Households with hard floors and short carpet want the daily dust gone without pushing a machine around. We need a low, round robot vacuum cleaner that also wipes the floor with a damp cloth, finds its way under beds and sofas, and returns to its dock.

We are a components maker with our own tooling and assembly lines, selling to household brands. We can pay for tools once, but not for hand fitting. Motors, cells and switches should be standard bought items.

The robot meets table legs, glass doors, rugs, door sills and stairs. It runs for an hour a day over three years, in dust, hair and spilt water. Owners empty, refill and rinse it without tools.

It must use our existing dock and adapter. The dock has two contacts 82 mm apart, 43 mm behind the front edge of the body, and an infrared beacon. The adapter gives 19 V, 1 A, through a 5.5 x 2.1 mm plug with a 12 mm barrel.

| Target | Value |
|---|---|
| Volume | 100,000 a year |
| Height | 90 mm at most |
| Body across, without bristles | 360 mm at most |
| Mass, empty | 2.5 kg at most |
| Payload, dust and water | 0.3 kg |
| Dust space / water | at least 300 ml / 150 ml |
| Mean power while cleaning | 18 W |
| Run time | 1.6 h |
| Suction pressure | 1.6 kPa |
| Travel speed | at least 0.2 m/s |
| Sweeping reach beyond the body | at least 40 mm |
| Sills to cross | 8 mm |
| Stairs | must not fall |
| Life | 1,100 h |
| Standards | IEC 60335-2-2; cells to IEC 62133 |
| Factory cost | 45 US dollars at most |

## Design

**1. What the wheels and the battery must supply**

I size for 2.1 kg plus 0.3 kg, or 23.5 N. If the front support is unloaded, each wheel takes 12 N. With a carpet drag of 0.15, driving needs 3.5 N.

Run time asks for 18 W x 1.6 h = 28.8 Wh. Two cells in series hold half of the 32.6 Wh (7.4 V x 4.4 Ah) that four give, which is only 0.9 h. So the pack has four 18650 cells, two by two. It lies across the front, under the main board.

**2. Seeing without a turret**

A scanning turret some 20 mm high on a 75 mm deck would break the height limit, and it would eat into the cost. I use a gyro, plus two ultrasonic eyes in a pod that rises only 5 mm above the deck. Ultrasound also sees glass, which infrared misses. Four infrared sensors look through the dark ring, whose ABS grade passes infrared. Three more watch for stairs.

**3. The width sets the diameter**

The bin is 144 mm wide. A gearbox and motor on each side of it reach 141 mm from the middle. A body of 320 mm leaves room for their leads.

The axle lies 25 mm behind the centre, so that the weight falls between the wheels and a single front caster. The price is that the nose swings wider than the body when the robot turns on the spot.

**4. A gearbox that is also the suspension arm**

- **Reduction.** Three spur stages give 38/12 x 48/12 x 44/10 = 55.7. At 80 rpm, the 62 mm tyre runs at 0.26 m/s.
- **Force.** The motor's 1.7 mN m becomes 69 mN m at 0.9 efficiency a stage, or 4.5 N for both tyres. A worm drive of the same ratio at 40 per cent would give 2.4 N, less than the carpet needs.
- **Suspension.** Fixed wheels would hang free when the nose rides on a sill. The gear case therefore swings on a 3 mm pin 62 mm ahead of the axle, and the wheel can drop 20 mm. A tension spring of about 6 N (an estimate, still to be tested) acts 39 mm above the pin: 6 x 39 / 62 = 3.8 N at the tyre. Even with the arm's own weight added, that is less than the tyre should carry, so the arm rests on its stop and the ride height stays put.
- **Torque for sills.** At a square 8 mm edge a wheel under the full 12 N needs 12 x 0.031 x 0.67 = 0.25 N m. A motor that stalls at 6 mN m gives 0.24 N m, and only 0.20 N m when the pack is down to 6 V. I take one of the same size that stalls at 10 mN m: 10 x 6/7.4 x 55.7 x 0.73 = 330 mN m, or 0.33 N m, at 6 V. It draws 1 A when stalled instead of 0.6 A, so the fuse is 6.3 A.
- **Grip on sills.** A smooth tyre of 31 mm radius would need a friction coefficient of 0.9 at that edge, and staggered slots would keep a straight edge out. The slots therefore run right across the tread, 1.2 to 1.4 mm deep and at least 2.4 mm wide. The edge sinks about 1.2 mm into one, and the bar ahead of it reaches 31 x (sin 42.1° - sin 37.6°) = 1.9 mm over the top of the sill. There it rests on a level face, so the wheel can climb without relying on friction.

**5. Reaching the skirting board**

A round body misses corners. Two side brushes turn inward, with hubs 134 mm from the centre and a 75 mm radius, so they reach 49 mm beyond the body. One brush would cost less but would clean one side only.

The mouth is a plain 76 x 8 mm slot with a soft TPE scraper. A driven roller would lift more from carpet, but it needs another motor and gearbox. The cost aim rules it out.

**6. The air path and the bin**

Air rises through a chimney and flap into the bin, then passes a washable mesh, pleats, a plenum and the fan, and leaves at the right rear. The tail holds the water tank below and the fan above, so a rear drawer has no room. The bin lifts out under a top lid instead, and magnets pull it onto its gaskets.

A 60 mm impeller at 17,000 rpm has a tip speed of 53 m/s: 0.5 x 1.2 x 53.4² = 1.7 kPa. At 50 mm it would be 1.2 kPa, too little. The fan motor is brushless on ball bearings, because it runs fastest for all 1,100 hours.

**7. A cloth that follows the floor**

A tank screwed to the body would lift its cloth at every hollow. This one hangs by magnets on two sliding pins with light springs. It sinks 1.5 mm and rises 2.5 mm. Felt wicks wet the cloth.

**8. A narrow bumper**

Only a lip at 28 to 35 mm height moves, by 3 mm, on four bosses. Two leaf springs return it and two microswitches read it. A full-height bumper would have to carry the pod and split the ring.

**9. Making it**

- **Brush gear cases, caster fork:** moulded PA6. The brush hubs are TPU, moulded round bought tufts.
- **Shells, wheel housings, wheel gear cases, fan, tank:** injection-moulded ABS with 0.6 to 1 degree of draft on most walls. Tapping screws bite into moulded pilots, which saves metal inserts and serves the cost aim.
- **Bin:** clear SAN, so the owner sees the dust.
- **Gears:** acetal and PA6 in turn, moulded. One brass pinion, turned and hobbed, fits all four gear motors.
- **Tyres:** TPE, moulded onto the wheels. Eye sleeves, tank plug and exhaust duct are moulded rubber.
- **Axles, caster stem, tank hangers:** cold-headed steel.
- **Bumper springs and charging plates:** stamped.
- **Gaskets, felts, flap:** die-cut.
- **Bought:** motors, pack, switches, eyes, jack, bushes, pins, magnets, latch, bristles, filter media.

**10. Leads**

Most sockets stand near the edges of the main board. Rear leads lie in forks on the wheel housings, clear of the bin. The pod lead and key ribbon have loops, so the top can be lifted and unplugged.

**11. Assembly and service**

1. Build the wheel modules, fan, caster, bin and tank aside.
2. Fit charging plates, power switch, tank hangers, mouth, stair sensors and caster to the chassis.
3. Add brush drives, wheel modules, power board and fan.
4. Add springs, switches, bumper, retaining strip and obstacle sensors, then the main board and leads.
5. Fit eyes, boards, keys, lid and front panel to the upper housing.
6. Set in the bin and close the housing with six screws from below.
7. Add battery, brushes and tank.

The bin, filter, mesh, tank and cloth come out by hand. A brush needs one screw and the battery two.

**12. Check against the brief**

- Volume: not shown yet. The shaped plastic parts are moulded or die-cut, but tool cycles and the time to drive 76 screws and lay the leads must be worked out.
- Height: met, 80 mm of the 90 allowed.
- Body: met, 323 mm over the bumper, under 360.
- Mass: 2.1 kg estimated; to be tested by weighing.
- Payload: included in the wheel loads; to be tested.
- Dust: space met, filling not shown. 69 x 140 x 45 mm, less chimney and finger hollows, leaves about 390 ml. Level dust reaches the flap at about 220 ml; how well it fills beyond that is to be tested. Short of 300 ml, the chimney must be taller.
- Water: met. 11,300 mm² x 17 mm, less ramps and filler, leaves about 180 ml against 150.
- Power: over 18 W at rated load, and to be tested. Fan 12 W, gear motors 6 W if half efficient and electronics 1.9 W make 19.9 W with everything at rated load. At 16,000 rpm on hard floor the fan takes 12 x (16/17)³ = 10 W, which makes 17.9 W but only 1.5 kPa. The buyer must say whether 1.6 kPa may be kept for carpet. There it is up to 19.9 W again, so the mean in a home with both floors must be measured, and a thriftier fan found if it is too high.
- Run time: to be tested; 1.8 h at 18 W, 1.6 h at 19.9 W, with new cells.
- Suction: to be tested; losses come off the 1.7 kPa, and only 0.1 kPa is spare. The drop over mesh, pleats and ducts must be worked out; if it is more, the impeller must be larger.
- Speed: 0.26 m/s at 7.4 V; to be tested on carpet near the end of a charge, where 6 V slows the motors.
- Reach: met, 49 mm beyond the shell and 48 mm beyond the bumper, for 40 asked.
- Sills: to be tested. Skids and ramps lift the body. At a square 8 mm edge each wheel needs 0.25 N m and has 0.33 N m even at 6 V, and the bars of the tread catch on the edge. A rounded edge gives them less hold, so both kinds must be tried, and the wear of tread and motors watched.
- Stairs: not met yet in reverse, and to be tested. No sensor looks down at the rear, so reversing must stay short. Before release, sensors must also look down behind the wheels and stop the robot at an edge; they cost boards, sockets and room beside the tank. Their places and the way of their leads past the wheel housings still have to be worked out, and the model does not have these sensors yet.
- Life: to be tested. 1,100 h x 18 W / 32.6 Wh is about 600 full charges; such cells are commonly rated for 300 to 500, so longer-lived ones or a second pack are needed. The brushed motors must be proven for 1,100 h or become brushless.
- Standards: to be tested to IEC 60335-2-2; the cells need an IEC 62133 report.
- Dock and plug: contacts and plug met, homing not yet; plates 82 mm apart and, with the bumper pressed in against the dock, 43 mm behind the front edge. Bezel and jack take 2.4 + 9.5 = 11.9 mm of the barrel, and charging draws 0.45 A of the adapter's 1 A. The beacon's receiver, meant for the pod board, is not in the model yet; it must be added, and homing tested with the dock.
- Cost: not costed; parts and labour must be priced against the 45 dollars. Leaving out turret and roller, plain ABS and shared gears, wheels and pinions serve it.

Weak spots still open:

- An overhang above 35 mm can touch the ring without moving the bumper. The drives must sense a jam, or the lip must be taller.
- The mouth's screw heads stand 1.2 mm below its plate. Countersunk screws must replace them.
- The wheel housings are open round the motors, so they shield against splashes but do not seal. The motors need a shroud and the encoder boards a coating.

design.py (build123d, millimetres) builds the pieces and their assembly, and ends with product, the parts list, where each made piece names the folder of its shop programs. Its other words: bodies: what moves as one, the first standing still; joins: how the copies of a body hold; joints: a tree, each at 0 in the pose drawn; flexible: thin and springy; stops: copies that meet at the end of a range; couples: gears, screws, belts and cables; followers: pushed along until they touch; rolls: how it runs on the floor; springs: their two ends; cables: drawn only; order: each copy with the way it comes from, and how far; show: about six seconds of the product at work; along: threaded on before the wire is fixed; bends: pressed aside as the other moves; limbs: a latch, tab or flap that bends as part of its piece; yearly: how many are made in a year; spec: the ratings, loads, sizes and flows of such a product; drives: what moves each axis; tools: tool points with their payload. Part 1 of 4:

FILE: design.py
"""Round robot vacuum cleaner. The nose points to -x, so the robot's left side is -y."""
import math
from functools import cache

from build123d import *


LEFT, RIGHT = -1, 1
SIDES = (LEFT, RIGHT)
ADD, CUT, KEEP, TOOL = Mode.ADD, Mode.SUBTRACT, Mode.INTERSECT, Mode.PRIVATE
UP = (Align.CENTER, Align.CENTER, Align.MIN)
DRAFT = 1  # degrees, on all moulded walls
FINE_DRAFT = 0.6  # on tall ribs, bosses and bores
RIDGE = 0.3  # height of the ridges that melt in an ultrasonic weld; they are drawn unmelted

# Body
BODY_R = 160
WALL = 2.4
UNDER_Z, SEAM_Z, TOP_Z = 10, 35, 75
FLOOR_Z = UNDER_Z + WALL
FLAT_R, BILGE_R = 140, 30  # flat of the underside, and the curve that rises from it
SHOULDER_Z, SHOULDER_R = 55, 24
TONGUE_H = 2  # step joint of the two shells
PANEL_R, PANEL_T, GAP, RIM_GAP = 146.7, 2.8, 0.5, 1.1
PANEL_Z = TOP_Z - PANEL_T
BEAD_R, BEAD_Z = 151, 74.8
DECK_Z = 70.4  # top of the deck under the panels
CEILING_Z = DECK_Z - WALL
SEAM_X, SEAM_GAP, SEAM_BEVEL = -70, 0.7, (0.4, 1.4)  # the lid's bevelled edge swings 0.5 clear of the front panel
TOWERS = [(x, s * y) for x, y in ((-106, 74), (22, 144), (100, 100)) for s in SIDES]
TOWER_Z = 52
PANEL_SCREWS = [(x, s * y) for x, y in ((-80, 112), (-122, 50)) for s in SIDES]
PANEL_BOSS_Z = 65

# Tapping screws: diameter, length, head diameter, head height, pilot, clearance hole, boss
BIG, SMALL, TINY = (2.9, 9.5, 5.5, 2.4, 2.3, 3.3, 6), (2.2, 6.5, 4.2, 1.8, 1.7, 2.5, 4.6), (1.7, 10, 3.2, 1.4, 1.3, 2, 3.8)
HOLE, BOSS = 5, 6

# Pod, keys, window, lid
POD_X, POD_Z, POD_R, POD_LEAN, POD_FOOT_Z, LEDGE_R = -153.5, 80, 26, 22, 56, 32
EYE_D, EYE_Y, EYE_Z, EYE_L, EYE_X, SLEEVE_D, SLEEVE_FLANGE = 10, 9, 68, 7, -159, 12, 2.9
KEY_X, KEY_PITCH, KEY_D, KEY_TRAVEL = -98, 24, 7, 0.25
KEYS = [(KEY_X, k * KEY_PITCH) for k in (-1, 0, 1)]
KEY_FLANGE_D, KEY_FLANGE_Z, KEY_STOP = 10, (70.8, 71.8), 0.7
WINDOW_X, WINDOW_D, WINDOW_STEP = -56, 20, 1.4
HINGE_SET, LID_OPEN = 6.5, 97
HINGE_X = SEAM_X + HINGE_SET
BAR_D, STRAP_Y, STRAP_W, CHEEK, STRAP_Z, STRAP_SCREW_X = 3, (-108, -76, -44, 44, 76, 108), 8, 4, (66.7, 68.5), -56
STRAPS = [(STRAP_SCREW_X, y) for y in STRAP_Y]
TROUGH_Z, TROUGH_Y, RELIEF, STOP_Y = 64.8, 129, (-66.7, 133.8), (31, 121)
LATCH_X, LATCH_D, LATCH_L, LATCH_RIM, LATCH_GRIP, STRIKE_T = 140.5, 8, 14, (10, 0.6), 4.8, 0.6
LATCH_Z, LATCH_IN, LATCH_OUT = DECK_Z - LATCH_RIM[1], PANEL_Z - DECK_Z, 4  # its plunger's travel from shut
LID_PRESSED = -round(math.degrees(LATCH_IN / (PANEL_R - HINGE_X)), 2)

# Jack and power switch
JACK_ANGLE, JACK_Z, BEZEL_W, BEZEL_Z, BEZEL_FACE, JACK_FACE = -24, 39, 12, (31, 45.5), 159, 156.6
BEZEL_WING = (-0.7, 0.6)
JACK_AXIS = 6.5  # the 5.5 x 2.1 socket's axis above its board
ROCKER_AT, ROCKER_SUNK, ROCKER_PANEL = (82, -100), 5, 2
ROCKER_RIM, ROCKER_CUT, ROCKER_DEEP, ROCKER_TABS, ROCKER_TAB_L, ROCKER_TILT = (21, 15, 2), (19.2, 13), 12.5, 7, 7.5, 10  # the 21 x 15 rocker switch

# Bumper
BUMP, BUMPER_END_X, BUMPER_Z, BUMPER_IN_R = 3, -52, (27.8, 32.6, 34.7), 148
SLOT_Z = BUMPER_Z[0] - 0.3
GUIDE_R, GUIDE_ANGLES, GUIDE_D = 144, (12, 66), 5.8
YAW, SWAY = 1.1, 1.4  # a knock from the side turns the bumper: so much further back at its end, so far aside at its nose
PAD_X, PAD_Y, PAD_Z = -130.8, (51, 65), 21  # the faces that work springs and switches
NIB, NIB_REACH, NIB_Z = 1.2, (8, 11), 27  # the rib on each that rests on the switch's lever, so far from its hinge
APRON_R = (152.3, 154.3)  # closes the gaps at the bumper's ends
STRIP_R, STRIP_T, SCOUT_R, SCOUT_ANGLES = (140, 153.5), 2, 147.7, (27, 52)
LEAF_T, LEAF_BEND_R, LEAF_KINK_R, LEAF_KINK, LEAF_FREE = 0.3, 1.2, 4, 9, 7
LEAF_Z, LEAF_H, LEAF_ROOT_X, LEAF_ROOT_Y, LEAF_FOOT, LEAF_KINK_Y = 19.5, 6, -127, (24, 36), 9, 38
LEAF_SCREW, LEAF_PEG, PEG_D = (-121.5, 28), (-121.5, 33.3), 1.9

# Subminiature microswitch, 12.8 x 6.5 x 5.8 with lever. It trips with the lever's tip 5.3 to 8.3 from its holes, and is pressed past that.
SWITCH_L, SWITCH_H, SWITCH_T, SWITCH_PITCH, SWITCH_PINS, SWITCH_PRESSED = 12.8, 6.5, 5.8, 6.5, 5.08, 5.25
LEVER_HINGE, LEVER_T, LEVER_LIFT = (-5.4, 5.1), 0.2, 15.5
BUMP_SWITCH = (PAD_X + NIB + BUMP + SWITCH_PRESSED, 54, 26.3)

# Cliff sensors: the side ones lie in the bumps under the shell
CLIFF_R, CLIFF_ANGLES, CLIFF_Z = 147, (180, -95, 95), 24
CLIFF_CUP, CLIFF_BUMP, CLIFF_SCREW = (22, 7.6), (28, 11), 15
HOOD_L, HOOD_WALL, DIVIDER, PANE_T, IR_PITCH = 7.9, 1.1, 2, 1, 7  # the hood of each cliff and obstacle sensor

# Wheels and suspension. In a module, x and y run from the axle and z outboard from the case's inner face.
AXLE_X, WHEEL_R, WHEEL_W, RIM_R, CASE_Y, WHEEL_IN = 25, 31, 18, 27, 104, 3
CASE_WALL, CASE_DEEP = 1.8, 12
WHEEL_STAGES = ((0.8, 12, 38, 172), (0.6, 12, 48, 192), (0.5, 10, 44, 122))  # from the axle: module, pinion, wheel, direction
SHIFT, BACKLASH = 0.4, 0.16  # in modules
PIVOT, PIVOT_D, PIVOT_L, PIVOT_PLAY, DROP = (-62, -6), 3, 45, 0.2, 19
GEAR_PIN_D, GEAR_PIN_Z, RUN = 2, (-15.2, 0.8), 0.15
FIRST_GEAR_Z, SECOND_GEAR_Z, AXLE_GEAR_Z = (-11.2, -4.2, -1), (-1, -7.4, -11.2), (-6.8, -1.3)
AXLE_D, AXLE_HEX, AXLE_END_D, AXLE_Z = 5, 7, 4.6, (-15.9, -3.7, -0.2, 6, 17)
BUSH_D, BUSH_L, KNURL_L = 8, 4, 3.2
CASE_SCREWS = ((19.5, 0), (-31, 18.5), (-32, -14.5))
FINGER_X, FINGER_TOP, FINGER_Z, LUG, LUG_HOLE = (-57, -52), 36, (-8, 0), (-61, 33), 2.6
FENDER_X, FENDER_Y, CURB_Z, ROOF_Z, HUMP_R, FENDER_WALL = (-44.5, 62), (84.4, 129.6), 20, 57.4, 35.5, 1.8
FENDER_EARS = ((66, 96), (45, 133.5), (-48.5, 118))
CLEAT_X, CLEAT_SLOT, CLEAT_T, CLEAT_Z = (-28, 4, 36), 4.2, 1.6, (42, 56)  # forks that hold the rear leads against the housings
ANCHOR_X, ANCHOR_Z, ANCHOR_D, SPRING_D, SPRING_WIRE = 52, CEILING_Z - 0.4, 4, 6.5, 0.7
TREAD_COUNT, TREAD_DEEP = 24, 1.4

# Can motors: diameter, length; both with a 2 mm shaft and two M2.5 holes 17 apart
WHEEL_CAN, BRUSH_CAN, MOTOR_HOLES, MOTOR_BOSS, MOTOR_SHAFT, PINION_L = (24.4, 30.8), (32, 19.5), 17, 6.4, 2, 4

# Side brushes
BRUSH_X, BRUSH_Y, BRUSH_R, BRUSH_TURN, ARMS = -80, 108, 75, 170, 3
HUB_D, HUB_Z, ARM_R, ARM_D, ARM_Z, RAKE, TUFT_D, TUFT_ROOT = 23, (4.5, 11.5), 28, 5.8, 10.5, 13, 3.8, 14
DIMPLE_R, DIMPLE_Z = (12.5, 20), 13.1  # the hollow in the underside in which the hub turns
BRUSH_STAGES = ((0.5, 10, 50, -20), (0.5, 10, 64, 222))
BRUSH_FLOOR_Z, BRUSH_SPLIT_Z, BRUSH_WALL, NOSE_D, NOSE_Z, SPINDLE_D, BRUSH_HEX = 19, 28.6, 1.6, 12, HUB_Z[1] + 1, 8, 6
BRUSH_EARS, EAR_T, IDLER_PIN_Z, FELT_T = ((-18.5, -10.5), (9, 17.5), (22, -26.5)), 1.8, (17.8, 29.8), 1.2

# Underside
CASTER_X, CASTER_DOME, CASTER_CEILING, CASTER_BOSS_Z, TRAIL, ROLLER_R, ROLLER_W, STEM_D = -118, 41.5, 26, 42, 10, 10, 14, 4
FORK_Z, ROLLER_PIN = 22, (3, 20)
CLIP_D, CLIP_T = 3.2, 0.6  # DIN 6799
SKID_X, SKID_Y, SKID_Z = (-138, -116, -102, -93.5), (21.4, 24), 2.5  # two runners beside the caster lift the nose onto a sill
PLATE_X, PLATE_Y, PLATE_L, PLATE_W, PLATE_T, PLATE_TAB, PLATE_TAIL = -117, 41, 18, 20, 0.5, 4.8, 6.5  # each tab is a 4.8 x 0.5 push-on blade
PLATE_H = WALL + PLATE_T
SPADE_X, SPADE_H = (PLATE_L - PLATE_T) / 2, round(WALL - PLATE_T + 0.75 * math.pi * PLATE_T + PLATE_TAIL, 1)
BAY_X, BAY_Y, BAY_Z, HATCH_Y, HATCH_Z, HATCH_SCREW_Y = (-93, -54), 66.7, 32.5, 79, 14.4, 73
BAY_MID, BAY_WINDOW = sum(BAY_X) / 2, ((-86.5, -62), (-42, 20))
PACK, PACK_Z = (37, 132, 19), 13  # four 18650 cells
MOUTH_X, MOUTH_L, MOUTH_W, NECK, MOUTH_SCREWS, MOUTH_GRIP = -21, 8, 76, 1.6, [(-33, s * 51) for s in SIDES], 1.8
SCRAPER_T, SCRAPER_SET = 1.5, 1.9
TANK_X, TANK_R, TANK_Y, TANK_Z, TANK_WALL = 43, 90, 78, (3, 21.6, 23.1), 1.5
TANK_RAMPS, TANK_FLOAT, TAPE_T = ((8, 5), (16, 4)), (-1.5, 2.5), 1  # length and rise at the front and the tail; how far it sinks and rises
RECESS_Z = TANK_Z[2] + TANK_FLOAT[1]
STEP_Z = RECESS_Z + WALL
HANGERS, HANGER_HEAD, HANGER_BOSS_Z, TANK_SPRING = [(80, s * 60) for s in SIDES], (8, 1.2), 42, (5.6, 0.35, 13)  # the spring: outside, wire, fitted length
CUP_Z = TANK_Z[2] + HANGER_HEAD[1] + TANK_SPRING[2]
MAGNET_D, MAGNET_H = 6, 3
FILL_AT, FILL_D, WICKS, WICK_D, WICK_L, TAPE_X = (108, 0), 12, [(71, k * 44) for k in (-1, 0, 1)], 4, 5, (60, 106)
PULL_TAB, SCOOP = (20, 9), (34, 18, 7)  # the plug's tab and the hollow under it: reach, width, depth

# Bin and air path
WELL_X, WELL_Y, WELL_STEP = (-48, 68), 75, (39, 41)
BIN_X, BIN_Y, BIN_Z, BIN_STEP, BIN_WALL, BIN_R, BIN_LIFT = (-42, 62), 72, (16.6, 63.7), (36, 43.5), 1.8, 8, 125
BIN_PLAY, BIN_GUIDES = 0.3, ((-22, 20), 56)  # the guides round its foot: the x of those at the sides, the y of those at the ends
CHIMNEY_Z, FLAP_PEGS, FLAP_T = 44, [(MOUTH_X - MOUTH_L / 2 - 4, s * 24) for s in SIDES], 0.5
PORT_X, PORT_Y, PORT_GASKET, COVER_SEAL = (50, 59), 44, (4, 2.8), (2.5, 1.7)  # the gaskets: free and squeezed
INLET_Z, OUTLET_Z, COVER_Z = BIN_Z[0] - PORT_GASKET[1], BIN_STEP[1] - PORT_GASKET[1], BIN_Z[1] + COVER_SEAL[1]
FILTER_X, FILTER_Y, SEAL, SEAL_X, FOLDS = (35.6, 54.6), 68.7, (2, 1.4), (45, 49), 120  # the seal: free and squeezed
SIEVE_X, SIEVE_Y, MESH_T = (29.4, 33.3), 68.3, 0.3
COVER_TOP, SKIRT_GAP, SKIRT_T, SKIRT_H, POCKET_X, BIN_MAGNET = COVER_Z + BIN_WALL, 0.3, 1.6, 15, (-7, 16), (-39, 22)
KNUCKLE, KNUCKLE_R, KNUCKLE_W, KNUCKLE_REACH, BIN_PIN, BIN_PIN_Y = (65, 68.2), 2.4, 5, 16, (2, 40), 42  # the cover's hinge: its axis by x and z
COVER_OPEN = round(270 + DRAFT + math.degrees(math.asin((KNUCKLE[0] - BIN_X[1] - 0.1) / math.hypot(KNUCKLE_REACH, KNUCKLE_R)) - math.atan(KNUCKLE_R / KNUCKLE_REACH)), 1)  # it lies back on the bin
CATCH_X, CATCH_Z, CATCH_W, BARB, TONGUE_W, TAB_Z, TONGUE_SWING = BIN_X[0] - 1.4, 47, 10, 0.75, 22, 39, 4
GRIP_DEEP, GRIP_W = 7, 26  # the channel in which a finger gets behind the latch
HOLD_MAGNETS, HOLD_GAP = [(13, s * 55) for s in SIDES], 0.15  # pull the bin down on its two gaskets
FAN_X, FAN_Z, SCROLL_H, FAN_WALL, IMPELLER_R, IMPELLER_T, EYE_R, EYE_GAP, BLADES = 114, 38, 12, 1.8, 30, 1.4, 14, 0.4, 9
SCROLL_R, OUTLET_L, OUTLET_W = (31.5, 42), 34, 22
OUTLET_V = SCROLL_R[1] - OUTLET_W / 2
EXHAUST_ANGLE = math.degrees(math.asin(OUTLET_V / FAN_X))  # the outlet points straight at the ring
SCROLL_Z = (FAN_Z + 2, FAN_Z + 2 + SCROLL_H)
EXHAUST_Z = (FAN_Z + SCROLL_Z[1] + FAN_WALL) / 2
FAN_EARS, PLENUM_Z, STATOR_Z, STATOR_SCREW_R, BELL_D = [(100, s * 48) for s in SIDES], 36.6, 60, 17.5, 24
DUCT_L, DUCT_MOUTH, FOAM_T, FAN_SHAFT = 15.6, (34, 17), 6, 3

# Boards, each with its outline, the height of its underside (for the pod board, of its top) and its screws
BOARD_T = 1.6
MAIN_X, MAIN_Y, MAIN_Z, MAIN_SCREWS = (-110, -53), 64, 43, [(x, s * 46) for x in (-89, -58) for s in SIDES]
MAIN_POSTS = [(-89, 0), (-58, 0)]
KEYB_X, KEYB_Y, KEYB_Z, KEYB_SCREWS, TACT_H = (-104, -51.5), 32, 60.2, [(-88, s * 13) for s in SIDES], 5
PODB_X, PODB_Y, PODB_Z, PODB_SCREWS = (-150.8, -117), 23, 64, [(-121, s * 19) for s in SIDES]  # its front edge backs the eyes
RIBBON_X, EYE_PLUG, EYE_PINS = -83, (-144, 15), 5
POWER_U, POWER_V, POWER_SCREWS, POWER_SOCKET = (116, 155), 17, [(137, s * 11.5) for s in SIDES], (137, 0)
POWER_Z = JACK_Z - JACK_AXIS - BOARD_T
IR_X, IR_W, IR_T, IR_WIRE_X, IR_PADS = (-14, 18.5), 10, 1, -8, 1.8
# Sockets of the main board: x, y, direction of the row, poles, pitch
SOCKETS = {
    **{name: (-105.5, y, 90, poles, 2) for name, y, poles in (
        ("cliff left", -56, 3), ("scout 1", -46, 3), ("scout 2", -36, 3), ("bump left", -27, 2), ("cliff front", -15, 3), ("dock", -5, 2),
        ("pod", 8, 5), ("bump right", 27, 2), ("scout 3", 36, 3), ("scout 4", 46, 3), ("cliff right", 56, 3))},
    "brush left": (-97, -59.5, 0, 2, 2), "wheel left": (-72.5, -59.5, 0, 5, 2), "drop left": (-61, -59.5, 0, 2, 2),
    "brush right": (-97, 59.5, 0, 2, 2), "wheel right": (-72.5, 59.5, 0, 5, 2), "drop right": (-61, 59.5, 0, 2, 2),
    "switch": (-79, -50.5, 0, 2, 3.96), "charge": (-65, -38, 0, 6, 2), "fan": (-70, 48, 0, 4, 2), "keys": (-66, 0, 90, 7, 2),
}
PLUG_H = {2: 8, 3.96: 16.5}  # JST PH and VH, mated
PACK_SOCKET, PACK_PLUG = (-80, -41), (14.9, 4.6)  # a side-entry VH under the board, reached from the battery's hatch; where its wires leave it


def polar(r, angle, centre=(0, 0)):
    return centre[0] + r * math.cos(math.radians(angle)), centre[1] + r * math.sin(math.radians(angle))


def turned(point, angle, centre=(0, 0)):
    dx, dy = point[0] - centre[0], point[1] - centre[1]
    return polar(math.hypot(dx, dy), math.degrees(math.atan2(dy, dx)) + angle, centre)


def lean(height, draft=DRAFT):
    return abs(height) * math.tan(math.radians(draft))


def train(stages, phase=0):
    """Centres of a gear train from its output, and the angle at which each gear's first tooth meshes."""
    centres, phases = [(0, 0)], [phase]
    for module, pinion, wheel, way in stages:
        centres.append(polar(module * (pinion + wheel) / 2, way, centres[-1]))
        phases.append(way + 180 - (180 - wheel * (way - phases[-1])) / pinion)
    return centres, phases


def tip_r(module, teeth, shift):
    return module * (teeth / 2 + 1 + shift - 0.1 * (shift > 0))


WHEEL_GEARS, WHEEL_PHASES = train(WHEEL_STAGES)
BRUSH_GEARS, BRUSH_PHASES = train(BRUSH_STAGES, -BRUSH_TURN)
WHEEL_RATIO, BRUSH_RATIO = (math.prod(s[2] / s[1] for s in stages) for stages in (WHEEL_STAGES, BRUSH_STAGES))
WHEEL_ROOMS = [*(tip_r(m, z, -SHIFT) + 0.6 for m, _, z, _ in WHEEL_STAGES), 11.5]
BRUSH_ROOMS = [*(tip_r(m, z, -SHIFT) + 0.7 for m, _, z, _ in BRUSH_STAGES), 11.7]
WHEEL_MOTOR_TURN, BRUSH_MOTOR_TURN = WHEEL_STAGES[-1][3] + 90, BRUSH_STAGES[-1][3] + 90
GUIDES = [polar(GUIDE_R, 180 + s * a) for a in GUIDE_ANGLES for s in SIDES]
PIVOT_X, PIVOT_Z = AXLE_X + PIVOT[0], WHEEL_R + PIVOT[1]
SPRING_Y, SPRING_Z = CASE_Y - CASE_DEEP - CASE_WALL / 2, WHEEL_R + LUG[1]
SPRING_X = (AXLE_X + LUG[0] + LUG_HOLE / 2, ANCHOR_X + ANCHOR_D / 2)  # where its hooks bear


def finger_x(z):
    """Where the back of the suspension arm's finger stands at height z when the wheel has dropped."""
    drop = math.radians(DROP)
    return PIVOT_X + (FINGER_X[1] - PIVOT[0] + (z - PIVOT_Z) * math.sin(drop)) / math.cos(drop)


DROP_SWITCH = (AXLE_X + turned((FINGER_X[1], FINGER_TOP), -DROP, PIVOT)[0] + SWITCH_PRESSED, 103, ROOF_Z)
SWITCHES = ((DROP_SWITCH, 1), (BUMP_SWITCH, -1))  # hinged outboard and inboard


# Sketches and features that many pieces share

def plate(x, y, r=0, grow=0):
    """A rectangle over the ranges x and y (or +-y) with corner radius r, grown all round."""
    (x0, x1), (y0, y1) = (v if isinstance(v, tuple) else (-v, v) for v in (x, y))
    with BuildSketch() as outline:
        with Locations(((x0 + x1) / 2, (y0 + y1) / 2)):
            size = abs(x1 - x0) + 2 * grow, abs(y1 - y0) + 2 * grow
            RectangleRounded(*size, r + grow) if r else Rectangle(*size)
    return outline.sketch


def about(middle, length):
    return middle - length / 2, middle + length / 2


def link(a, b, width):
    """A slot whose end arcs are centred on a and b."""
    with BuildSketch() as outline:
        with Locations(Location(((a[0] + b[0]) / 2, (a[1] + b[1]) / 2, 0), math.degrees(math.atan2(b[1] - a[1], b[0] - a[0])))):
            SlotCenterToCenter(math.dist(a, b), width)
    return outline.sketch


def pad(sketch, z0, z1, draft=DRAFT, mode=ADD, at=(Location(),)):
    """Extrudes a sketch from z0, where it has its size, to z1, narrowing by the draft; once at each place."""
    with BuildPart() as feature:
        for face in sketch.faces():
            extrude(face if face.normal_at().Z > 0 else -face, abs(z1 - z0), dir=(0, 0, 1), taper=draft)
        if z1 < z0:
            mirror(about=Plane.XY, mode=Mode.REPLACE)
    solids = [solid.moved(place * Pos(0, 0, z0)) for place in at for solid in feature.solids()]
    if mode != TOOL:
        add(solids, mode=mode)
    return solids


def turn(profile, places=((0, 0),), mode=ADD):
    """Revolves a profile of (r, z) points about upright axes; a third number is the radius of the arc that leads to the point."""
    with BuildPart() as feature:
        with BuildSketch(Plane.XZ):
            with BuildLine():
                for a, b in zip(profile, [*profile[1:], profile[0]]):
                    RadiusArc(a[:2], b[:2], b[2]) if len(b) > 2 else Line(a[:2], b)
            make_face()
        revolve(axis=Axis.Z)
    solids = [feature.solids()[0].moved(p if isinstance(p, Location) else Pos(*p)) for p in places]
    if mode != TOOL:
        add(solids, mode=mode)
    return solids


def post(d, root, tip, places=((0, 0),), draft=DRAFT, mode=ADD, lead=0):
    """A round boss, pin or pocket, d across at its tip and wider toward its root; lead chamfers the tip."""
    end = [(d / 2, tip - math.copysign(lead, tip - root)), (d / 2 - lead, tip)] if lead else [(d / 2, tip)]
    return turn([(0, root), (d / 2 + lean(abs(tip - root) - lead, draft), root), *end, (0, tip)], places, mode)


def bore(d, mouth, end, places=((0, 0),), lead=0.3, draft=0, ramp=None):
    """A cored hole, d across at its end, with a lead-in at its mouth that is ramp long."""
    step = math.copysign(ramp or lead, end - mouth)
    r = d / 2 + lean(abs(end - mouth) - abs(step), draft)
    return turn([(0, mouth), *([(r + lead, mouth)] * bool(lead)), (r, mouth + step), (d / 2, end), (0, end)], places, CUT)


def pilot(screw, mouth, end, places):
    return bore(screw[4] - 2 * lean(end - mouth, FINE_DRAFT), mouth, end, places, draft=FINE_DRAFT)


def handed(make, plane=Plane.XZ):
    with BuildPart() as other:
        add(make())
        mirror(about=plane, mode=Mode.REPLACE)
    return other.part


def both(points):
    return [(x, s * y) for x, y in points for s in SIDES]


def hexagon(across, grow=0):
    with BuildSketch() as outline:
        RegularPolygon(across / 2 + grow, 6, major_radius=False)
    return outline.sketch


def gear(module, teeth, shift):
    """Involute teeth at 20 degrees, the first along +x. Pinions are shifted out; wheels are shifted in and carry the backlash."""
    pitch, angle = module * teeth / 2, math.radians(20)
    base, root, tip = pitch * math.cos(angle), pitch - module * (1.25 - shift), tip_r(module, teeth, shift)
    thick = module * (math.pi / 2 + 2 * shift * math.tan(angle) - BACKLASH * (shift < 0))
    involute = lambda r: math.tan(a := math.acos(min(base / r, 1))) - a
    half = lambda r: math.degrees(thick / (2 * pitch) + involute(pitch) - involute(r))
    start = max(base, root) if base > root + 0.05 else root
    radii = (start, (start + tip) / 2, tip)
    edges = []
    for k in range(teeth):
        middle = 360 * k / teeth
        rise, fall = ([polar(r, middle + s * half(r)) for r in radii[::-s]] for s in (-1, 1))
        feet = polar(root, middle - half(start)), polar(root, middle + half(start))
        edges += [Edge.make_three_point_arc(*rise), Edge.make_line(rise[2], fall[0]), Edge.make_three_point_arc(*fall)]
        if start > root:
            edges += [Edge.make_line(feet[0], rise[0]), Edge.make_line(fall[2], feet[1])]
        edges.append(Edge.make_line(feet[1], polar(root, middle + 360 / teeth - half(start))))
    with BuildSketch() as outline:
        add(Face(Wire(edges)))
    return outline.sketch


# Chassis

def tank_plan(grow=0):
    with BuildSketch() as outline:
        with Locations((TANK_X, 0)):
            Circle(TANK_R + grow)
        add(plate((TANK_X, 2 * BODY_R), TANK_Y, grow=grow), mode=KEEP)
        fillet([v for v in outline.vertices() if abs(v.Y) > 1], 10 + grow)
    return outline.sketch


def plenum_plan(grow=0):
    """The air box from the bin's outlet to the fan's eye."""
    front, side, r = PORT_X[0] - 5, PORT_Y + 6, EYE_R + 6
    with BuildSketch() as outline:
        with BuildLine():
            near, far = polar(r, -62, (FAN_X, 0)), polar(r, 62, (FAN_X, 0))
            Polyline(far, (PORT_X[1] + 6, side), (front, side), (front, -side), (PORT_X[1] + 6, -side), near)
            ThreePointArc(near, (FAN_X + r, 0), far)
        make_face()
        fillet([v for v in outline.vertices() if v.X < FAN_X], 6)
        if grow:
            offset(amount=grow)
    return outline.sketch


def mouth_plan(grow=0):
    return plate(about(MOUTH_X, MOUTH_L), MOUTH_W / 2, 2, grow)


def fender_plan(side, grow=0):
    return plate(FENDER_X, tuple(side * y for y in FENDER_Y), 4, grow)


def cliff_place(angle):
    """x along the rim toward the screw, y across it."""
    return Location((*polar(CLIFF_R, angle), 0), angle + (90 if angle < 0 else -90))


def obround(size, grow=0):
    return link((size[1] / 2 - size[0] / 2, 0), (size[0] / 2 - size[1] / 2, 0), size[1] + 2 * grow)


def brush_points(points):
    return both([(BRUSH_X + x, BRUSH_Y + y) for x, y in points])


def bowl(inset, top):
    """The lower shell's outline, inset from its skin, as a profile up to the height top."""
    rim = BODY_R - inset
    return [(0, UNDER_Z + inset), (FLAT_R - inset / 6, UNDER_Z + inset), (rim, SEAM_Z, inset - BILGE_R), *([(rim + lean(top - SEAM_Z), top)] * (top > SEAM_Z)), (0, top)]


def jack_notch(z0, z1, mode):
    return pad(plate((BODY_R - 5, BODY_R + 4), BEZEL_W / 2 + 0.3), z0, z1, mode=mode, at=[Rot(0, 0, JACK_ANGLE)])


def bumper_slot(mode):
    return pad(plate((-BODY_R - 30, BUMPER_END_X), BODY_R + 30), SEAM_Z + 5, SLOT_Z, mode=mode)


def cliff_holes(mode):
    return pad(obround(CLIFF_CUP, 0.35), CLIFF_Z, UNDER_Z, FINE_DRAFT, mode, [cliff_place(a) for a in CLIFF_ANGLES])


def brush_holes(mode):
    return post(NOSE_D + 0.5, DIMPLE_Z + WALL + 2, DIMPLE_Z, brush_points([(0, 0)]), 3, mode)


def switch_holes(switch):
    """The inboard one takes a screw, the outboard one a peg."""
    return [(switch[0], y) for y in about(switch[1], SWITCH_PITCH)]


@cache
def make_chassis():
    root = UNDER_Z + 1.5
    cliffs = [cliff_place(a) for a in CLIFF_ANGLES]
    cliff_screws = [p * Pos(CLIFF_SCREW, 0) for p in cliffs]
    ears, brush_ears, hatch_screws = both(FENDER_EARS), brush_points(BRUSH_EARS), both([(BAY_MID, HATCH_SCREW_Y)])
    power = [turned(p, JACK_ANGLE) for p in POWER_SCREWS]
    switch_screws, pegs = (both([hole]) for hole in switch_holes(BUMP_SWITCH))
    rocker, rocker_room = [Location((*ROCKER_AT, 0), 90)], [v / 2 + 2 for v in ROCKER_RIM[:2]]
    with BuildPart() as bump:
        pad(obround(CLIFF_BUMP, 2.4), CLIFF_Z, UNDER_Z, 9.5)
        chamfer(bump.faces().sort_by(Axis.Z)[0].edges(), 0.6)
    with BuildPart() as skids:
        for side in SIDES:
            pad(plate((SKID_X[0] - 1, SKID_X[3] + 1), tuple(side * y for y in SKID_Y)), root, SKID_Z)
        with BuildSketch(Plane.XZ):
            Polygon((SKID_X[0], root), *zip(SKID_X, (UNDER_Z, SKID_Z, SKID_Z, UNDER_Z)), (SKID_X[3], root), align=None)
        extrude(amount=BODY_R, both=True, mode=KEEP)
    with BuildPart() as guides:  # they lead the bin onto its gaskets
        pad(plate(4, BIN_Y + 1.6), root, STEP_Z, at=[Pos(x, 0) for x in BIN_GUIDES[0]])
        pad(plate((BIN_X[0] - 4.5, BIN_STEP[0] + 5), 1), root, STEP_Z, FINE_DRAFT, at=[Pos(0, s * BIN_GUIDES[1]) for s in SIDES])
        pad(bin_plan(BIN_PLAY, BIN_STEP[0], 3.5), BIN_Z[1], UNDER_Z, mode=CUT)
        pad(plate((BIN_X[0] - 3, BIN_STEP[0] + 3), BIN_Y + 0.7), STEP_Z, BIN_Z[0], 25, CUT)
    with BuildPart() as shell:
        turn(bowl(0, SEAM_Z))
        post(2 * BODY_R - WALL - 0.3, SEAM_Z - 1, SEAM_Z + TONGUE_H, lead=0.4)
        add([bump.part.moved(p) for p in cliffs[1:]])
        turn(bowl(WALL, SEAM_Z + 5), mode=CUT)
        bumper_slot(CUT)
        jack_notch(SEAM_Z + 5, BEZEL_Z[0], CUT)
    with BuildPart() as chassis:  # all that stands on the floor
        post(10.4, root, TOWER_Z + 1.5, TOWERS)
        pad(obround(CLIFF_CUP, 2.2), root, CLIFF_Z, at=cliffs)
        pad(link((0, 0), (-2.6, 0), SMALL[BOSS] + 0.4), root, CLIFF_Z, at=cliff_screws)
        post(8, root, BUMPER_Z[1] - 0.1, GUIDES, FINE_DRAFT)
        pad(plate(1.1, 6.8), root, BUMPER_Z[1] - 0.1, FINE_DRAFT, at=[Location((*at, 0), angle) for at in GUIDES[:2] for angle in (0, 90)])
        post(GUIDE_D, BUMPER_Z[1] - 1, SEAM_Z, GUIDES, 0)
        post(BIG[BOSS], root, BRUSH_SPLIT_Z - EAR_T, brush_ears)
        turn([(0, root), (DIMPLE_R[1] + 2.7, root), (DIMPLE_R[0] + 0.5, DIMPLE_Z + WALL), (0, DIMPLE_Z + WALL)], brush_points([(0, 0)]))
        post(BIG[BOSS], root, POWER_Z, power)
        post(BIG[BOSS], root, CURB_Z, ears)
        for side in SIDES:
            pad(fender_plan(side, 0.15), root, CURB_Z)
            for y, out in zip(FENDER_Y, SIDES):  # tabs that keep the pivot pin in
                pad(plate(about(PIVOT_X, 7), (side * (y - out), side * (y + 2.4 * out))), root, CURB_Z)
                pad(plate(about(PIVOT_X, 6.4), (side * (y + 0.2 * out), side * (y + 2.1 * out))), CURB_Z, PIVOT_Z + 3)
        pad(plate(*rocker_room, 2, 2.2), root, UNDER_Z + ROCKER_SUNK + ROCKER_PANEL, at=rocker)
        pad(plate(4, 0.8), root, CURB_Z, at=[Location((x - 2 * math.cos(math.radians(a)), s * (y - 2 * math.sin(math.radians(a))), 0), s * a) for (x, y), a in zip(FENDER_EARS, (0, 90, 180)) for s in SIDES])
        turn(bowl(WALL / 2, TOWER_Z + 5), mode=KEEP)
        add([shell.part, skids.part, guides.part])
        turn([(0, UNDER_Z), (DIMPLE_R[1], UNDER_Z), (DIMPLE_R[0], DIMPLE_Z), (0, DIMPLE_Z)], brush_points([(0, 0)]), CUT)
        for side in SIDES:  # wheel wells
            pad(fender_plan(side, -FENDER_WALL), CURB_Z, FLOOR_Z, mode=CUT)
            pad(plate((AXLE_X - 50, AXLE_X + 26), (side * (FENDER_Y[0] + 2.2), side * (CASE_Y + 6)), 2), UNDER_Z, FLOOR_Z, 0, CUT)
            pad(plate(about(AXLE_X, 2 * WHEEL_R + 6), (side * (CASE_Y + 1), side * (FENDER_Y[1] - 2.6)), 6), UNDER_Z, FLOOR_Z, 0, CUT)
        # Recess for the tank, with the plenum, the fan's bosses and the cups of the tank's hangers on it
        pad(tank_plan(0.8 + WALL), root, STEP_Z)
        pad(plenum_plan(), STEP_Z, PLENUM_Z)
        pad(plenum_plan(-WALL + 0.1), PLENUM_Z, STEP_Z, mode=CUT)
        post(BIG[BOSS], STEP_Z - 1, FAN_Z, FAN_EARS)
        post(HANGER_HEAD[0] + 4.4, STEP_Z - 1, CUP_Z + 2, HANGERS)
        post(STEM_D + 3.6, CUP_Z + 1, HANGER_BOSS_Z, HANGERS)
        pad(tank_plan(0.8), UNDER_Z, RECESS_Z, mode=CUT)
        post(HANGER_HEAD[0] + 0.8, RECESS_Z, CUP_Z, HANGERS, mode=CUT)
        bore(STEM_D + 0.3, CUP_Z, HANGER_BOSS_Z, HANGERS)
        # Battery bay, with the main board's bosses on its roof
        pad(plate(BAY_X, HATCH_Y, 3, 2.2), root, HATCH_Z + 2.2)
        pad(plate(BAY_X, BAY_Y, 1, 2.1), root, BAY_Z + 2)
        post(6.8, HATCH_Z + 1, HATCH_Z + 10.2, hatch_screws)
        post(BIG[BOSS], BAY_Z + 1, MAIN_Z, MAIN_SCREWS)
        post(3, BAY_Z + 1, MAIN_Z, MAIN_POSTS)
        pad(plate(BAY_X, HATCH_Y, 3), UNDER_Z, HATCH_Z, mode=CUT)
        pad(plate(BAY_X, BAY_Y, 1, -lean(HATCH_Z - UNDER_Z)), HATCH_Z, BAY_Z, mode=CUT)
        pad(plate(*BAY_WINDOW, 3), BAY_Z, BAY_Z + 2, 0, CUT)  # for the pack's plug and lead
        # Caster socket; the stem turns in grease
        post(CASTER_DOME + 4, root, CASTER_CEILING + 2.2, [(CASTER_X, 0)])
        post(STEM_D + 4.6, CASTER_CEILING + 1, CASTER_BOSS_Z, [(CASTER_X, 0)])
        pad(plate((CASTER_X, BAY_X[0] - 1), 9.5), root, CASTER_CEILING + 2.2)  # webs to the bay and to the front cliff sensor's cup
        pad(plate((4.5 - CLIFF_R, CASTER_X), 8.5), root, CLIFF_Z)
        post(CASTER_DOME, UNDER_Z, CASTER_CEILING, [(CASTER_X, 0)], mode=CUT)
        bore(STEM_D + 0.2, CASTER_CEILING, CASTER_BOSS_Z, [(CASTER_X, 0)])
        # Seats of the bumper's springs and switches
        post(SMALL[BOSS], root, LEAF_Z, both([LEAF_SCREW]))
        post(3.2, root, LEAF_Z, both([LEAF_PEG]))
        post(PEG_D, LEAF_Z - 1, LEAF_Z + 1.5, both([LEAF_PEG]), 0, lead=0.3)
        post(TINY[BOSS], root, BUMP_SWITCH[2], switch_screws + pegs)
        post(PEG_D, BUMP_SWITCH[2] - 1, BUMP_SWITCH[2] + 3, pegs, 0, lead=0.3)
        # Floor of the bin's well: ribs, four rests, two magnets, the mouth's opening
        pad(plate((-8, 35), 0.7), root, FLOOR_Z + 2.4, at=[Pos(0, 22 * k) for k in range(-3, 4)])
        pad(plate(0.7, 66.5), root, FLOOR_Z + 2.4, at=[Pos(x, 0) for x in (-7, 13, 34)])
        post(3.4, root, BIN_Z[0], both([(-34, 62), (26, 55)]))
        post(MAGNET_D + 3.6, root, BIN_Z[0] - HOLD_GAP, HOLD_MAGNETS)
        bore(MAGNET_D + 0.05, BIN_Z[0] - HOLD_GAP, BIN_Z[0] - HOLD_GAP - MAGNET_H, HOLD_MAGNETS)
        post(SMALL[BOSS], root, BIN_Z[0] - 0.3, MOUTH_SCREWS)
        pad(mouth_plan(4.8), root, INLET_Z)
        pad(mouth_plan(NECK + 0.2), UNDER_Z, INLET_Z, FINE_DRAFT, CUT)
        # Openings and screw holes
        post(6.6, UNDER_Z, TOWER_Z - 2.2, TOWERS, mode=CUT)
        bore(BIG[BOSS] + 0.5, TOWER_Z + 1.5, TOWER_Z, TOWERS, 0.6)
        bore(BIG[HOLE], TOWER_Z - 2.2, TOWER_Z, TOWERS, 0)
        cliff_holes(CUT)
        brush_holes(CUT)
        pad(plate(PLATE_L / 2 + 0.3, PLATE_W / 2 + 0.2, 1), UNDER_Z, UNDER_Z + PLATE_T, 0, CUT, [Pos(PLATE_X, s * PLATE_Y) for s in SIDES])
        pad(plate(PLATE_T + 0.05, PLATE_TAB / 2 + 0.05), UNDER_Z, FLOOR_Z, 0, CUT, [Pos(PLATE_X + k * (PLATE_L / 2 - PLATE_T), s * PLATE_Y) for k in SIDES for s in SIDES])
        pad(plate(*rocker_room, 2), UNDER_Z, UNDER_Z + ROCKER_SUNK, mode=CUT, at=rocker)
        pad(plate(ROCKER_CUT[0] / 2 + 0.1, ROCKER_CUT[1] / 2), UNDER_Z + ROCKER_SUNK, UNDER_Z + ROCKER_SUNK + ROCKER_PANEL, 0, CUT, rocker)
        pilot(BIG, SEAM_Z, FLOOR_Z + 4, GUIDES)
        pilot(BIG, BRUSH_SPLIT_Z - EAR_T, FLOOR_Z + 4, brush_ears)
        pilot(BIG, POWER_Z, FLOOR_Z + 1, power)
        pilot(BIG, CURB_Z, FLOOR_Z - 0.6, ears)
        pilot(BIG, FAN_Z, STEP_Z, FAN_EARS)
        pilot(BIG, MAIN_Z, BAY_Z + 1.6, MAIN_SCREWS)
        pilot(BIG, HATCH_Z, HATCH_Z + 8.6, hatch_screws)
        pilot(SMALL, CLIFF_Z, CLIFF_Z - 7, cliff_screws)
        pilot(SMALL, LEAF_Z, FLOOR_Z, both([LEAF_SCREW]))
        pilot(SMALL, UNDER_Z, UNDER_Z + 5.3, MOUTH_SCREWS)
        pilot(TINY, BUMP_SWITCH[2], BUMP_SWITCH[2] - 5, switch_screws)
    return chassis.part


# Upper housing and panels

def ring_r(z):
    return BODY_R - lean(z - SEAM_Z, 0.7)


def pod_r(z):
    return POD_R + lean(POD_Z - z, POD_LEAN)


def well_room(mode):
    return pad(plate(WELL_X, WELL_Y, 10), DECK_Z, FLOOR_Z, mode=mode)


def eye_holes(mode):
    return post(SLEEVE_D, -BODY_R - 1, EYE_X + 3.6, [Location((0, s * EYE_Y, EYE_Z), (0, 90, 0)) for s in SIDES], 0, mode)


def grille(mode):
    """Exhaust slots at the right rear."""
    rows = [polar(BODY_R, EXHAUST_ANGLE)[1] + 4.6 * k for k in range(-3, 4)]
    return [pad(plate(7.1, 1.45, 1.3), BODY_R + 2, math.sqrt(BODY_R ** 2 - y ** 2) - 4.2, FINE_DRAFT, mode, [Location((0, y, EXHAUST_Z), (0, 90, 0))])[0] for y in rows]


def trough_plan(grow=0):
    """The lid's front edge swings down into it."""
    stop = HINGE_X - HINGE_SET * math.cos(math.radians(LID_OPEN)) + lean(BEAD_Z - PANEL_Z + HINGE_SET)
    half = [(SEAM_X - 1, TROUGH_Y), RELIEF, (stop + 0.6, RELIEF[1]), (stop + 0.6, STOP_Y[1] + 2), (stop, STOP_Y[1]), (stop, STOP_Y[0]), (stop + 0.6, STOP_Y[0] - 2)]
    with BuildSketch() as outline:
        Polygon(*half[::-1], *[(x, -y) for x, y in half], align=None)
        if grow:
            offset(amount=grow, kind=Kind.INTERSECTION)
    return outline.sketch


def hinge_places():
    return [Location((HINGE_X, y, PANEL_Z), (90, 0, 0)) for y in STRAP_Y]


def cheek_places():
    return [Pos(0, y + s * (STRAP_W + CHEEK + 0.6) / 2) for y in STRAP_Y for s in SIDES]


def strap_windows(mode):
    """Room for the hinge straps, and the openings through which the mould reaches the bars."""
    with BuildSketch() as outline:
        add(plate((HINGE_X - 4.5, STRAP_SCREW_X + 5.5), STRAP_W / 2 + 0.4))
        add(plate((HINGE_X - BAR_D / 2 - 1, HINGE_X + 1.01), STRAP_W / 2 + CHEEK + 0.5))
    return pad(outline.sketch, TROUGH_Z - 3, PANEL_Z, FINE_DRAFT, mode, [Pos(0, y) for y in STRAP_Y])


@cache
def make_upper_housing():
    recess, step = PANEL_R + RIM_GAP, BODY_R - WALL / 2
    pod, key_top = [(POD_X, 0)], KEYB_Z + BOARD_T
    with BuildPart() as nose:
        turn([(0, POD_FOOT_Z), (pod_r(POD_FOOT_Z), POD_FOOT_Z), (POD_R, POD_Z), (0, POD_Z)], pod)
        turn([(0, SEAM_Z), (BODY_R, SEAM_Z), (ring_r(POD_Z + 1), POD_Z + 1), (0, POD_Z + 1)], mode=KEEP)
        fillet([e for e in nose.edges() if e.bounding_box().max.Z > POD_Z - 0.01], 1.2)
    with BuildPart() as ledge:
        post(2 * LEDGE_R, CEILING_Z, BEAD_Z, pod)
        Cylinder(BEAD_R - 2, TOP_Z, align=UP, mode=KEEP)
    with BuildPart() as pod_room:
        turn([(0, POD_FOOT_Z - 2), (pod_r(POD_FOOT_Z - 2) - 2.6, POD_FOOT_Z - 2), (pod_r(POD_Z - WALL) - 2.6, POD_Z - WALL), (0, POD_Z - WALL)], pod)
        turn([(0, SEAM_Z), (BODY_R - WALL, SEAM_Z), (ring_r(POD_Z) - WALL, POD_Z), (0, POD_Z)], mode=KEEP)
    with BuildPart() as ledge_room:
        post(2 * (LEDGE_R - 2.2), CEILING_Z - 1, BEAD_Z - WALL, pod)
        post(2 * recess, CEILING_Z - 2, TOP_Z, mode=KEEP)
    with BuildPart() as well:
        pad(plate(WELL_X, WELL_Y, 10, 2), DECK_Z - 1, FLOOR_Z + 0.2)
        pad(plate((WELL_STEP[0], 2 * WELL_X[1]), 2 * WELL_Y), UNDER_Z, WELL_STEP[1], mode=CUT)
    with BuildPart() as housing:
        turn([(0, SEAM_Z), (BODY_R, SEAM_Z), (ring_r(SHOULDER_Z), SHOULDER_Z), (BEAD_R + 0.6, BEAD_Z - 2, -SHOULDER_R), (BEAD_R, BEAD_Z - 2),
              (BEAD_R - 1.6, BEAD_Z, -2.2), (recess + 0.08, BEAD_Z), (recess, DECK_Z), (0, DECK_Z)])
        add([nose.part, ledge.part])
        turn([(0, SEAM_Z), (step + 0.05, SEAM_Z), (step, SEAM_Z + TONGUE_H + 0.2), (ring_r(SEAM_Z + TONGUE_H + 0.2) - WALL, SEAM_Z + TONGUE_H + 0.2), (ring_r(SHOULDER_Z) - WALL, SHOULDER_Z),
              (BEAD_R - 0.4, DECK_Z, WALL - SHOULDER_R), (recess + 2.2, DECK_Z), (recess + 2.1, CEILING_Z), (0, CEILING_Z)], mode=CUT)
        add([pod_room.part, ledge_room.part], mode=CUT)
        eye_holes(CUT)
        jack_notch(SEAM_Z - 1, BEZEL_Z[1] + 0.1, CUT)
        grille(CUT)
        # Under the panels
        add(well.part)
        well_room(CUT)
        pad(trough_plan(2), DECK_Z, TROUGH_Z - 2)
        pad(trough_plan(), BEAD_Z, TROUGH_Z, mode=CUT)
        pad(plate((HINGE_X, HINGE_X + 5), RELIEF[1]), BEAD_Z, DECK_Z, mode=CUT)  # lets the lid's edge swing past the bead
        pad(plate((HINGE_X + 0.9, HINGE_X + 4), CHEEK / 2 - 0.1), DECK_Z - 1, PANEL_Z + 1.1, 0, at=cheek_places())
        strap_windows(CUT)
        post(BAR_D, -STRAP_W / 2 - CHEEK, STRAP_W / 2 + CHEEK, hinge_places(), 0)
        post(BIG[BOSS], DECK_Z - 1, TOWER_Z, TOWERS, lead=0.4)
        pilot(BIG, TOWER_Z, CEILING_Z, TOWERS)
        post(10.2, DECK_Z - 1, PANEL_BOSS_Z - 2, PANEL_SCREWS)
        bore(BIG[BOSS] + 0.3, DECK_Z, PANEL_BOSS_Z, PANEL_SCREWS, draft=DRAFT)
        bore(BIG[HOLE], PANEL_BOSS_Z - 2, PANEL_BOSS_Z, PANEL_SCREWS, 0)
        post(SMALL[BOSS], DECK_Z - 1, key_top, KEYB_SCREWS)
        pilot(SMALL, key_top, CEILING_Z, KEYB_SCREWS)
        post(SMALL[BOSS], DECK_Z - 1, PODB_Z, PODB_SCREWS)
        pilot(SMALL, PODB_Z, DECK_Z - 0.95, PODB_SCREWS)
        post(3, DECK_Z - 1, key_top, both([(KEYB_X[1] - 5, KEYB_Y - 3)]))
        bore(KEY_FLANGE_D + 1, DECK_Z, KEY_FLANGE_Z[0] - KEY_STOP, KEYS, 0)
        bore(4.2, KEY_FLANGE_Z[0] - KEY_STOP, CEILING_Z, KEYS)
        bore(8, DECK_Z, CEILING_Z, [(WINDOW_X, 0)], 0)
        post(LATCH_D + 4.4, DECK_Z - 1, LATCH_Z - LATCH_GRIP, [(LATCH_X, 0)])
        bore(LATCH_RIM[0] + 0.3, DECK_Z, LATCH_Z, [(LATCH_X, 0)], 0)
        bore(LATCH_D + 0.1, LATCH_Z, LATCH_Z - LATCH_GRIP, [(LATCH_X, 0)], draft=FINE_DRAFT)
    return housing.part


@cache
def make_front_panel():
    with BuildPart() as panel:
        with BuildSketch(Plane.XY.offset(PANEL_Z)):
            Circle(PANEL_R)
            add(plate((SEAM_X - SEAM_GAP, BODY_R), BODY_R), mode=CUT)
            with Locations((POD_X, 0)):
                Circle(LEDGE_R + GAP, mode=CUT)
        extrude(amount=PANEL_T)
        chamfer(panel.faces().sort_by(Axis.Z)[-1].edges(), 0.15)
        with BuildSketch(Plane.XY.offset(DECK_Z)):  # ribs that bear on the deck
            Circle(PANEL_R - 1.5)
            with Locations((POD_X, 0)):
                Circle(LEDGE_R + 2, mode=CUT)
            add(plate((SEAM_X - 3, BODY_R), BODY_R), mode=CUT)
            offset(amount=-1.4, kind=Kind.INTERSECTION, mode=CUT)
        extrude(amount=PANEL_Z - DECK_Z)
        post(BIG[BOSS], PANEL_Z + 1, PANEL_BOSS_Z, PANEL_SCREWS, lead=0.4)
        pilot(BIG, PANEL_BOSS_Z, PANEL_Z + 0.9, PANEL_SCREWS)
        bore(KEY_D + 0.5, PANEL_Z, TOP_Z, KEYS)
    return panel.part

@cache
def make_lid():
    with BuildPart() as lid:
        with BuildSketch(Plane.XY.offset(PANEL_Z)):
            Circle(PANEL_R)
            add(plate((-BODY_R, SEAM_X), BODY_R), mode=CUT)
        extrude(amount=PANEL_T)
        with BuildSketch(Plane.XZ):
            Polygon((SEAM_X, TOP_Z), (SEAM_X, TOP_Z - SEAM_BEVEL[1]), (SEAM_X + SEAM_BEVEL[0], TOP_Z), align=None)
        extrude(amount=PANEL_R, both=True, mode=CUT)
        chamfer(lid.faces().sort_by(Axis.Z)[-1].edges().filter_by(GeomType.CIRCLE), 0.4)
        post(SMALL[BOSS], PANEL_Z + 1, STRAP_Z[1], STRAPS)
        pilot(SMALL, STRAP_Z[1], PANEL_Z + 1.5, STRAPS)
        post(BAR_D + 0.2, -STRAP_W / 2 - CHEEK - 0.5, STRAP_W / 2 + CHEEK + 0.5, hinge_places(), 0, CUT)
        pad(plate((HINGE_X, HINGE_X + 4.4), CHEEK / 2 + 0.35), PANEL_Z, PANEL_Z + 1.4, 0, CUT, cheek_places())
        bore(WINDOW_D + 0.25, TOP_Z, TOP_Z - WINDOW_STEP, [(WINDOW_X, 0)], 0)
        bore(WINDOW_D - 4, TOP_Z - WINDOW_STEP, PANEL_Z, [(WINDOW_X, 0)])
        bore(LATCH_D + 0.1, PANEL_Z, PANEL_Z + STRIKE_T, [(LATCH_X, 0)], 0)
    return lid.part


def strap_block(mode):
    return pad(plate((HINGE_X - 3.1, STRAP_SCREW_X + 3.8), STRAP_W / 2, 0.5), PANEL_Z, STRAP_Z[0], FINE_DRAFT, mode)


def make_hinge_strap():
    with BuildPart() as strap:
        strap_block(ADD)
        with BuildSketch(Plane.XZ):  # the nose is round about the bar, so that it turns in the window
            with Locations((HINGE_X, PANEL_Z)):
                Circle(3.2)
            Polygon(polar(3.2, 215, (HINGE_X, PANEL_Z)), (HINGE_X + 2.6, STRAP_Z[0]), (0, STRAP_Z[0]), (0, PANEL_Z), (HINGE_X, PANEL_Z), align=None)
        extrude(amount=STRAP_W, both=True, mode=KEEP)
        post(BAR_D + 0.2, -STRAP_W, STRAP_W, [Location((HINGE_X, 0, PANEL_Z), (90, 0, 0))], 0, CUT)
        bore(SMALL[BOSS] + 0.2, PANEL_Z, STRAP_Z[1], [(STRAP_SCREW_X, 0)], draft=DRAFT)
        bore(SMALL[HOLE], STRAP_Z[0], STRAP_Z[1], [(STRAP_SCREW_X, 0)], 0)
    return strap.part


def make_round_window():
    with BuildPart() as window:
        post(WINDOW_D, -WINDOW_STEP, 0, draft=0, lead=0.2)
        post(WINDOW_D - 4.1, -WINDOW_STEP, -PANEL_T, draft=0, lead=0.3)
    return window.part


def make_key():
    with BuildPart() as key:
        post(KEY_D, KEY_FLANGE_Z[1], TOP_Z, draft=FINE_DRAFT, lead=0.3)
        post(KEY_FLANGE_D, *KEY_FLANGE_Z, draft=0)
        post(3.6, KEY_FLANGE_Z[0], KEYB_Z + BOARD_T + TACT_H, lead=0.3)
        bore(1.3, KEYB_Z + BOARD_T + TACT_H, TOP_Z - 2.4, lead=0, draft=FINE_DRAFT)
    return key.part


def make_eye_sleeve():
    """z runs inward from the eye's face."""
    grip, flange = EYE_D / 2 - 0.12, SLEEVE_FLANGE
    with BuildPart() as sleeve:
        turn([(grip, 0.3), (SLEEVE_D / 2 - 0.3, 0.3), (SLEEVE_D / 2 + 0.12, 0.7), (SLEEVE_D / 2 + 0.12, flange), (SLEEVE_D / 2 + 1.2, flange), (SLEEVE_D / 2 + 1.2, flange + 1.2),
              (SLEEVE_D / 2, flange + 1.2), (SLEEVE_D / 2, EYE_L + 1), (3.6, EYE_L + 1), (3.6, EYE_L), (grip, EYE_L)])
    return sleeve.part


def make_jack_bezel():
    """x is up, y along the rim and z outward, from the socket's mouth."""
    face = BEZEL_FACE - JACK_FACE
    with BuildPart() as bezel:
        pad(plate(tuple(z - JACK_Z for z in BEZEL_Z), BEZEL_W / 2, 0.4), 0.1, face, 0)
        for side in SIDES:
            pad(plate((-3, 6), (side * 4.8, side * 8.5), 0.4), *BEZEL_WING, 0)
        bore(6.6, face, 0.1, lead=0.5)
    return bezel.part


# Bumper

def arc_band(radii, end_x, centre_x=0):
    with BuildSketch() as band:
        with Locations((centre_x, 0)):
            Circle(radii[1])
            Circle(radii[0], mode=CUT)
        add(plate((-2 * BODY_R, end_x), 2 * BODY_R), mode=KEEP)
    return band.sketch


@cache
def make_bumper():
    low, under, top = BUMPER_Z
    with BuildPart() as bumper:
        turn([(BUMPER_IN_R, top), (BUMPER_IN_R, under), (BODY_R - 2.4, under), (BODY_R - 2.2, low), (BODY_R - 1, low), (BODY_R, under, -14), (BODY_R, top - 1), (BODY_R - 1, top, -1)], [(-BUMP, 0)])
        ends = plate((BUMPER_END_X - BUMP - YAW - 0.7, 2 * BODY_R), 2 * BODY_R)
        pad(ends, top - 1, top, 0, CUT)
        pad(ends, top - 1, low, -DRAFT, CUT)
        with BuildSketch() as aprons:
            add(arc_band(APRON_R, BUMPER_END_X - 0.3))
            add(plate((-2 * BODY_R, BUMPER_END_X - 12), 2 * BODY_R), mode=CUT)
        for z in (low, top):
            pad(aprons.sketch, top - 1, z)
        for x, y in GUIDES:
            pad(link((x - 2, y), polar(BUMPER_IN_R + 3, math.degrees(math.atan2(y, x - 3)), (-BUMP, 0)), 12), under, top, 0)
        for x, y in GUIDES[:2]:  # openings that stop it and let it sway
            for grow, mode in ((2.3, ADD), (0, CUT)):
                pad(plate((x - BUMP - GUIDE_D / 2, x + GUIDE_D / 2), about(y, GUIDE_D + 2 * SWAY), 2.5, grow), under, top, 0, mode)
        for x, y in GUIDES[2:]:  # slots that guide it
            for width, mode in ((GUIDE_D + 5.4, ADD), (GUIDE_D + 0.3, CUT)):
                pad(link((x - 0.15, y), (x - BUMP - YAW + 0.15, y), width), under, top, 0, mode)
        for side in SIDES:
            span = tuple(side * y for y in PAD_Y)
            pad(plate((PAD_X - 14, PAD_X), span), under, top, 0)
            pad(plate((PAD_X - 2.2, PAD_X), span), under, PAD_Z, FINE_DRAFT)
            nib = plate((PAD_X - 1, PAD_X + NIB), tuple(side * (BUMP_SWITCH[1] + LEVER_HINGE[0] + reach) for reach in NIB_REACH))
            pad(nib, under, top, 0)
            pad(nib, under, NIB_Z, FINE_DRAFT)
            pad(plate((PAD_X - 8, PAD_X - 1), 0.8), under, PAD_Z + 4, at=[Pos(0, y - side * k) for y, k in zip(span, (-3, 3))])
    return bumper.part


def scout_places():
    return [Location((*polar(SCOUT_R, 180 + a), 0), 270 + a) for a in (SCOUT_ANGLES[1], SCOUT_ANGLES[0], -SCOUT_ANGLES[0], -SCOUT_ANGLES[1])]


@cache
def make_retaining_strip():
    top, stack = SEAM_Z + STRIP_T, (-IR_T - HOOD_WALL, 0)
    with BuildPart() as strip:
        pad(arc_band(STRIP_R, GUIDES[-1][0] + 5), SEAM_Z, top, 0)
        pad(plate(0.1, stack, grow=1.7), top, top + IR_W - 1, at=[p * Pos(x, 0) for p in scout_places() for x in IR_X])  # holders of the obstacle sensors
        pad(plate(IR_X, stack, grow=0.2), top + IR_W, top, FINE_DRAFT, CUT, scout_places())
        bore(BIG[HOLE], top, SEAM_Z, GUIDES, 0)
    return strip.part


def leaf_blade():
    """Length of the spring's blade beyond its kink, which brings its tip onto the bumper's pad."""
    kink = math.radians(LEAF_KINK)
    face = PAD_X - lean(BUMPER_Z[1] - LEAF_Z - LEAF_H, FINE_DRAFT)
    return round((LEAF_ROOT_X - face - LEAF_KINK_R * (1 - math.cos(kink))) / math.sin(kink), 1)


@cache
def make_right_bumper_spring():
    bend = LEAF_BEND_R + LEAF_T
    with BuildPart() as leaf:
        with BuildSketch(Plane.XZ.offset(-LEAF_ROOT_Y[1])):  # foot and its bend
            with Locations((LEAF_ROOT_X + bend, LEAF_Z + bend)):
                Circle(bend)
                Circle(LEAF_BEND_R, mode=CUT)
                Rectangle(bend, bend, align=Align.MAX, mode=KEEP)
                with Locations((0, -bend)):
                    Rectangle(LEAF_FOOT - bend, LEAF_T, align=Align.MIN)
                with Locations((-bend, 0)):
                    Rectangle(LEAF_T, 0.5, align=Align.MIN)
        extrude(amount=LEAF_ROOT_Y[1] - LEAF_ROOT_Y[0])
        with BuildSketch(Plane.XY.offset(LEAF_Z + bend + 0.5)):  # blade
            with BuildLine():
                centre, radii = (LEAF_ROOT_X - LEAF_KINK_R, LEAF_KINK_Y), (LEAF_KINK_R, LEAF_KINK_R + LEAF_T)
                ends = [polar(r, LEAF_KINK, centre) for r in radii]
                tips = [polar(leaf_blade(), 90 + LEAF_KINK, end) for end in ends]
                Polyline(*((centre[0] + r, y) for r, y in zip((radii[0], *radii, radii[1]), (LEAF_KINK_Y, LEAF_ROOT_Y[0], LEAF_ROOT_Y[0], LEAF_KINK_Y))))
                Polyline(ends[0], *tips, ends[1])
                for r in radii:
                    CenterArc(centre, r, 0, LEAF_KINK)
            make_face()
        extrude(amount=LEAF_H - bend - 0.5)
        bore(SMALL[HOLE], LEAF_Z, LEAF_Z + LEAF_T, [LEAF_SCREW], 0)
        bore(PEG_D + 0.1, LEAF_Z, LEAF_Z + LEAF_T, [LEAF_PEG], 0)
    return leaf.part


def make_left_bumper_spring():
    return handed(make_right_bumper_spring)
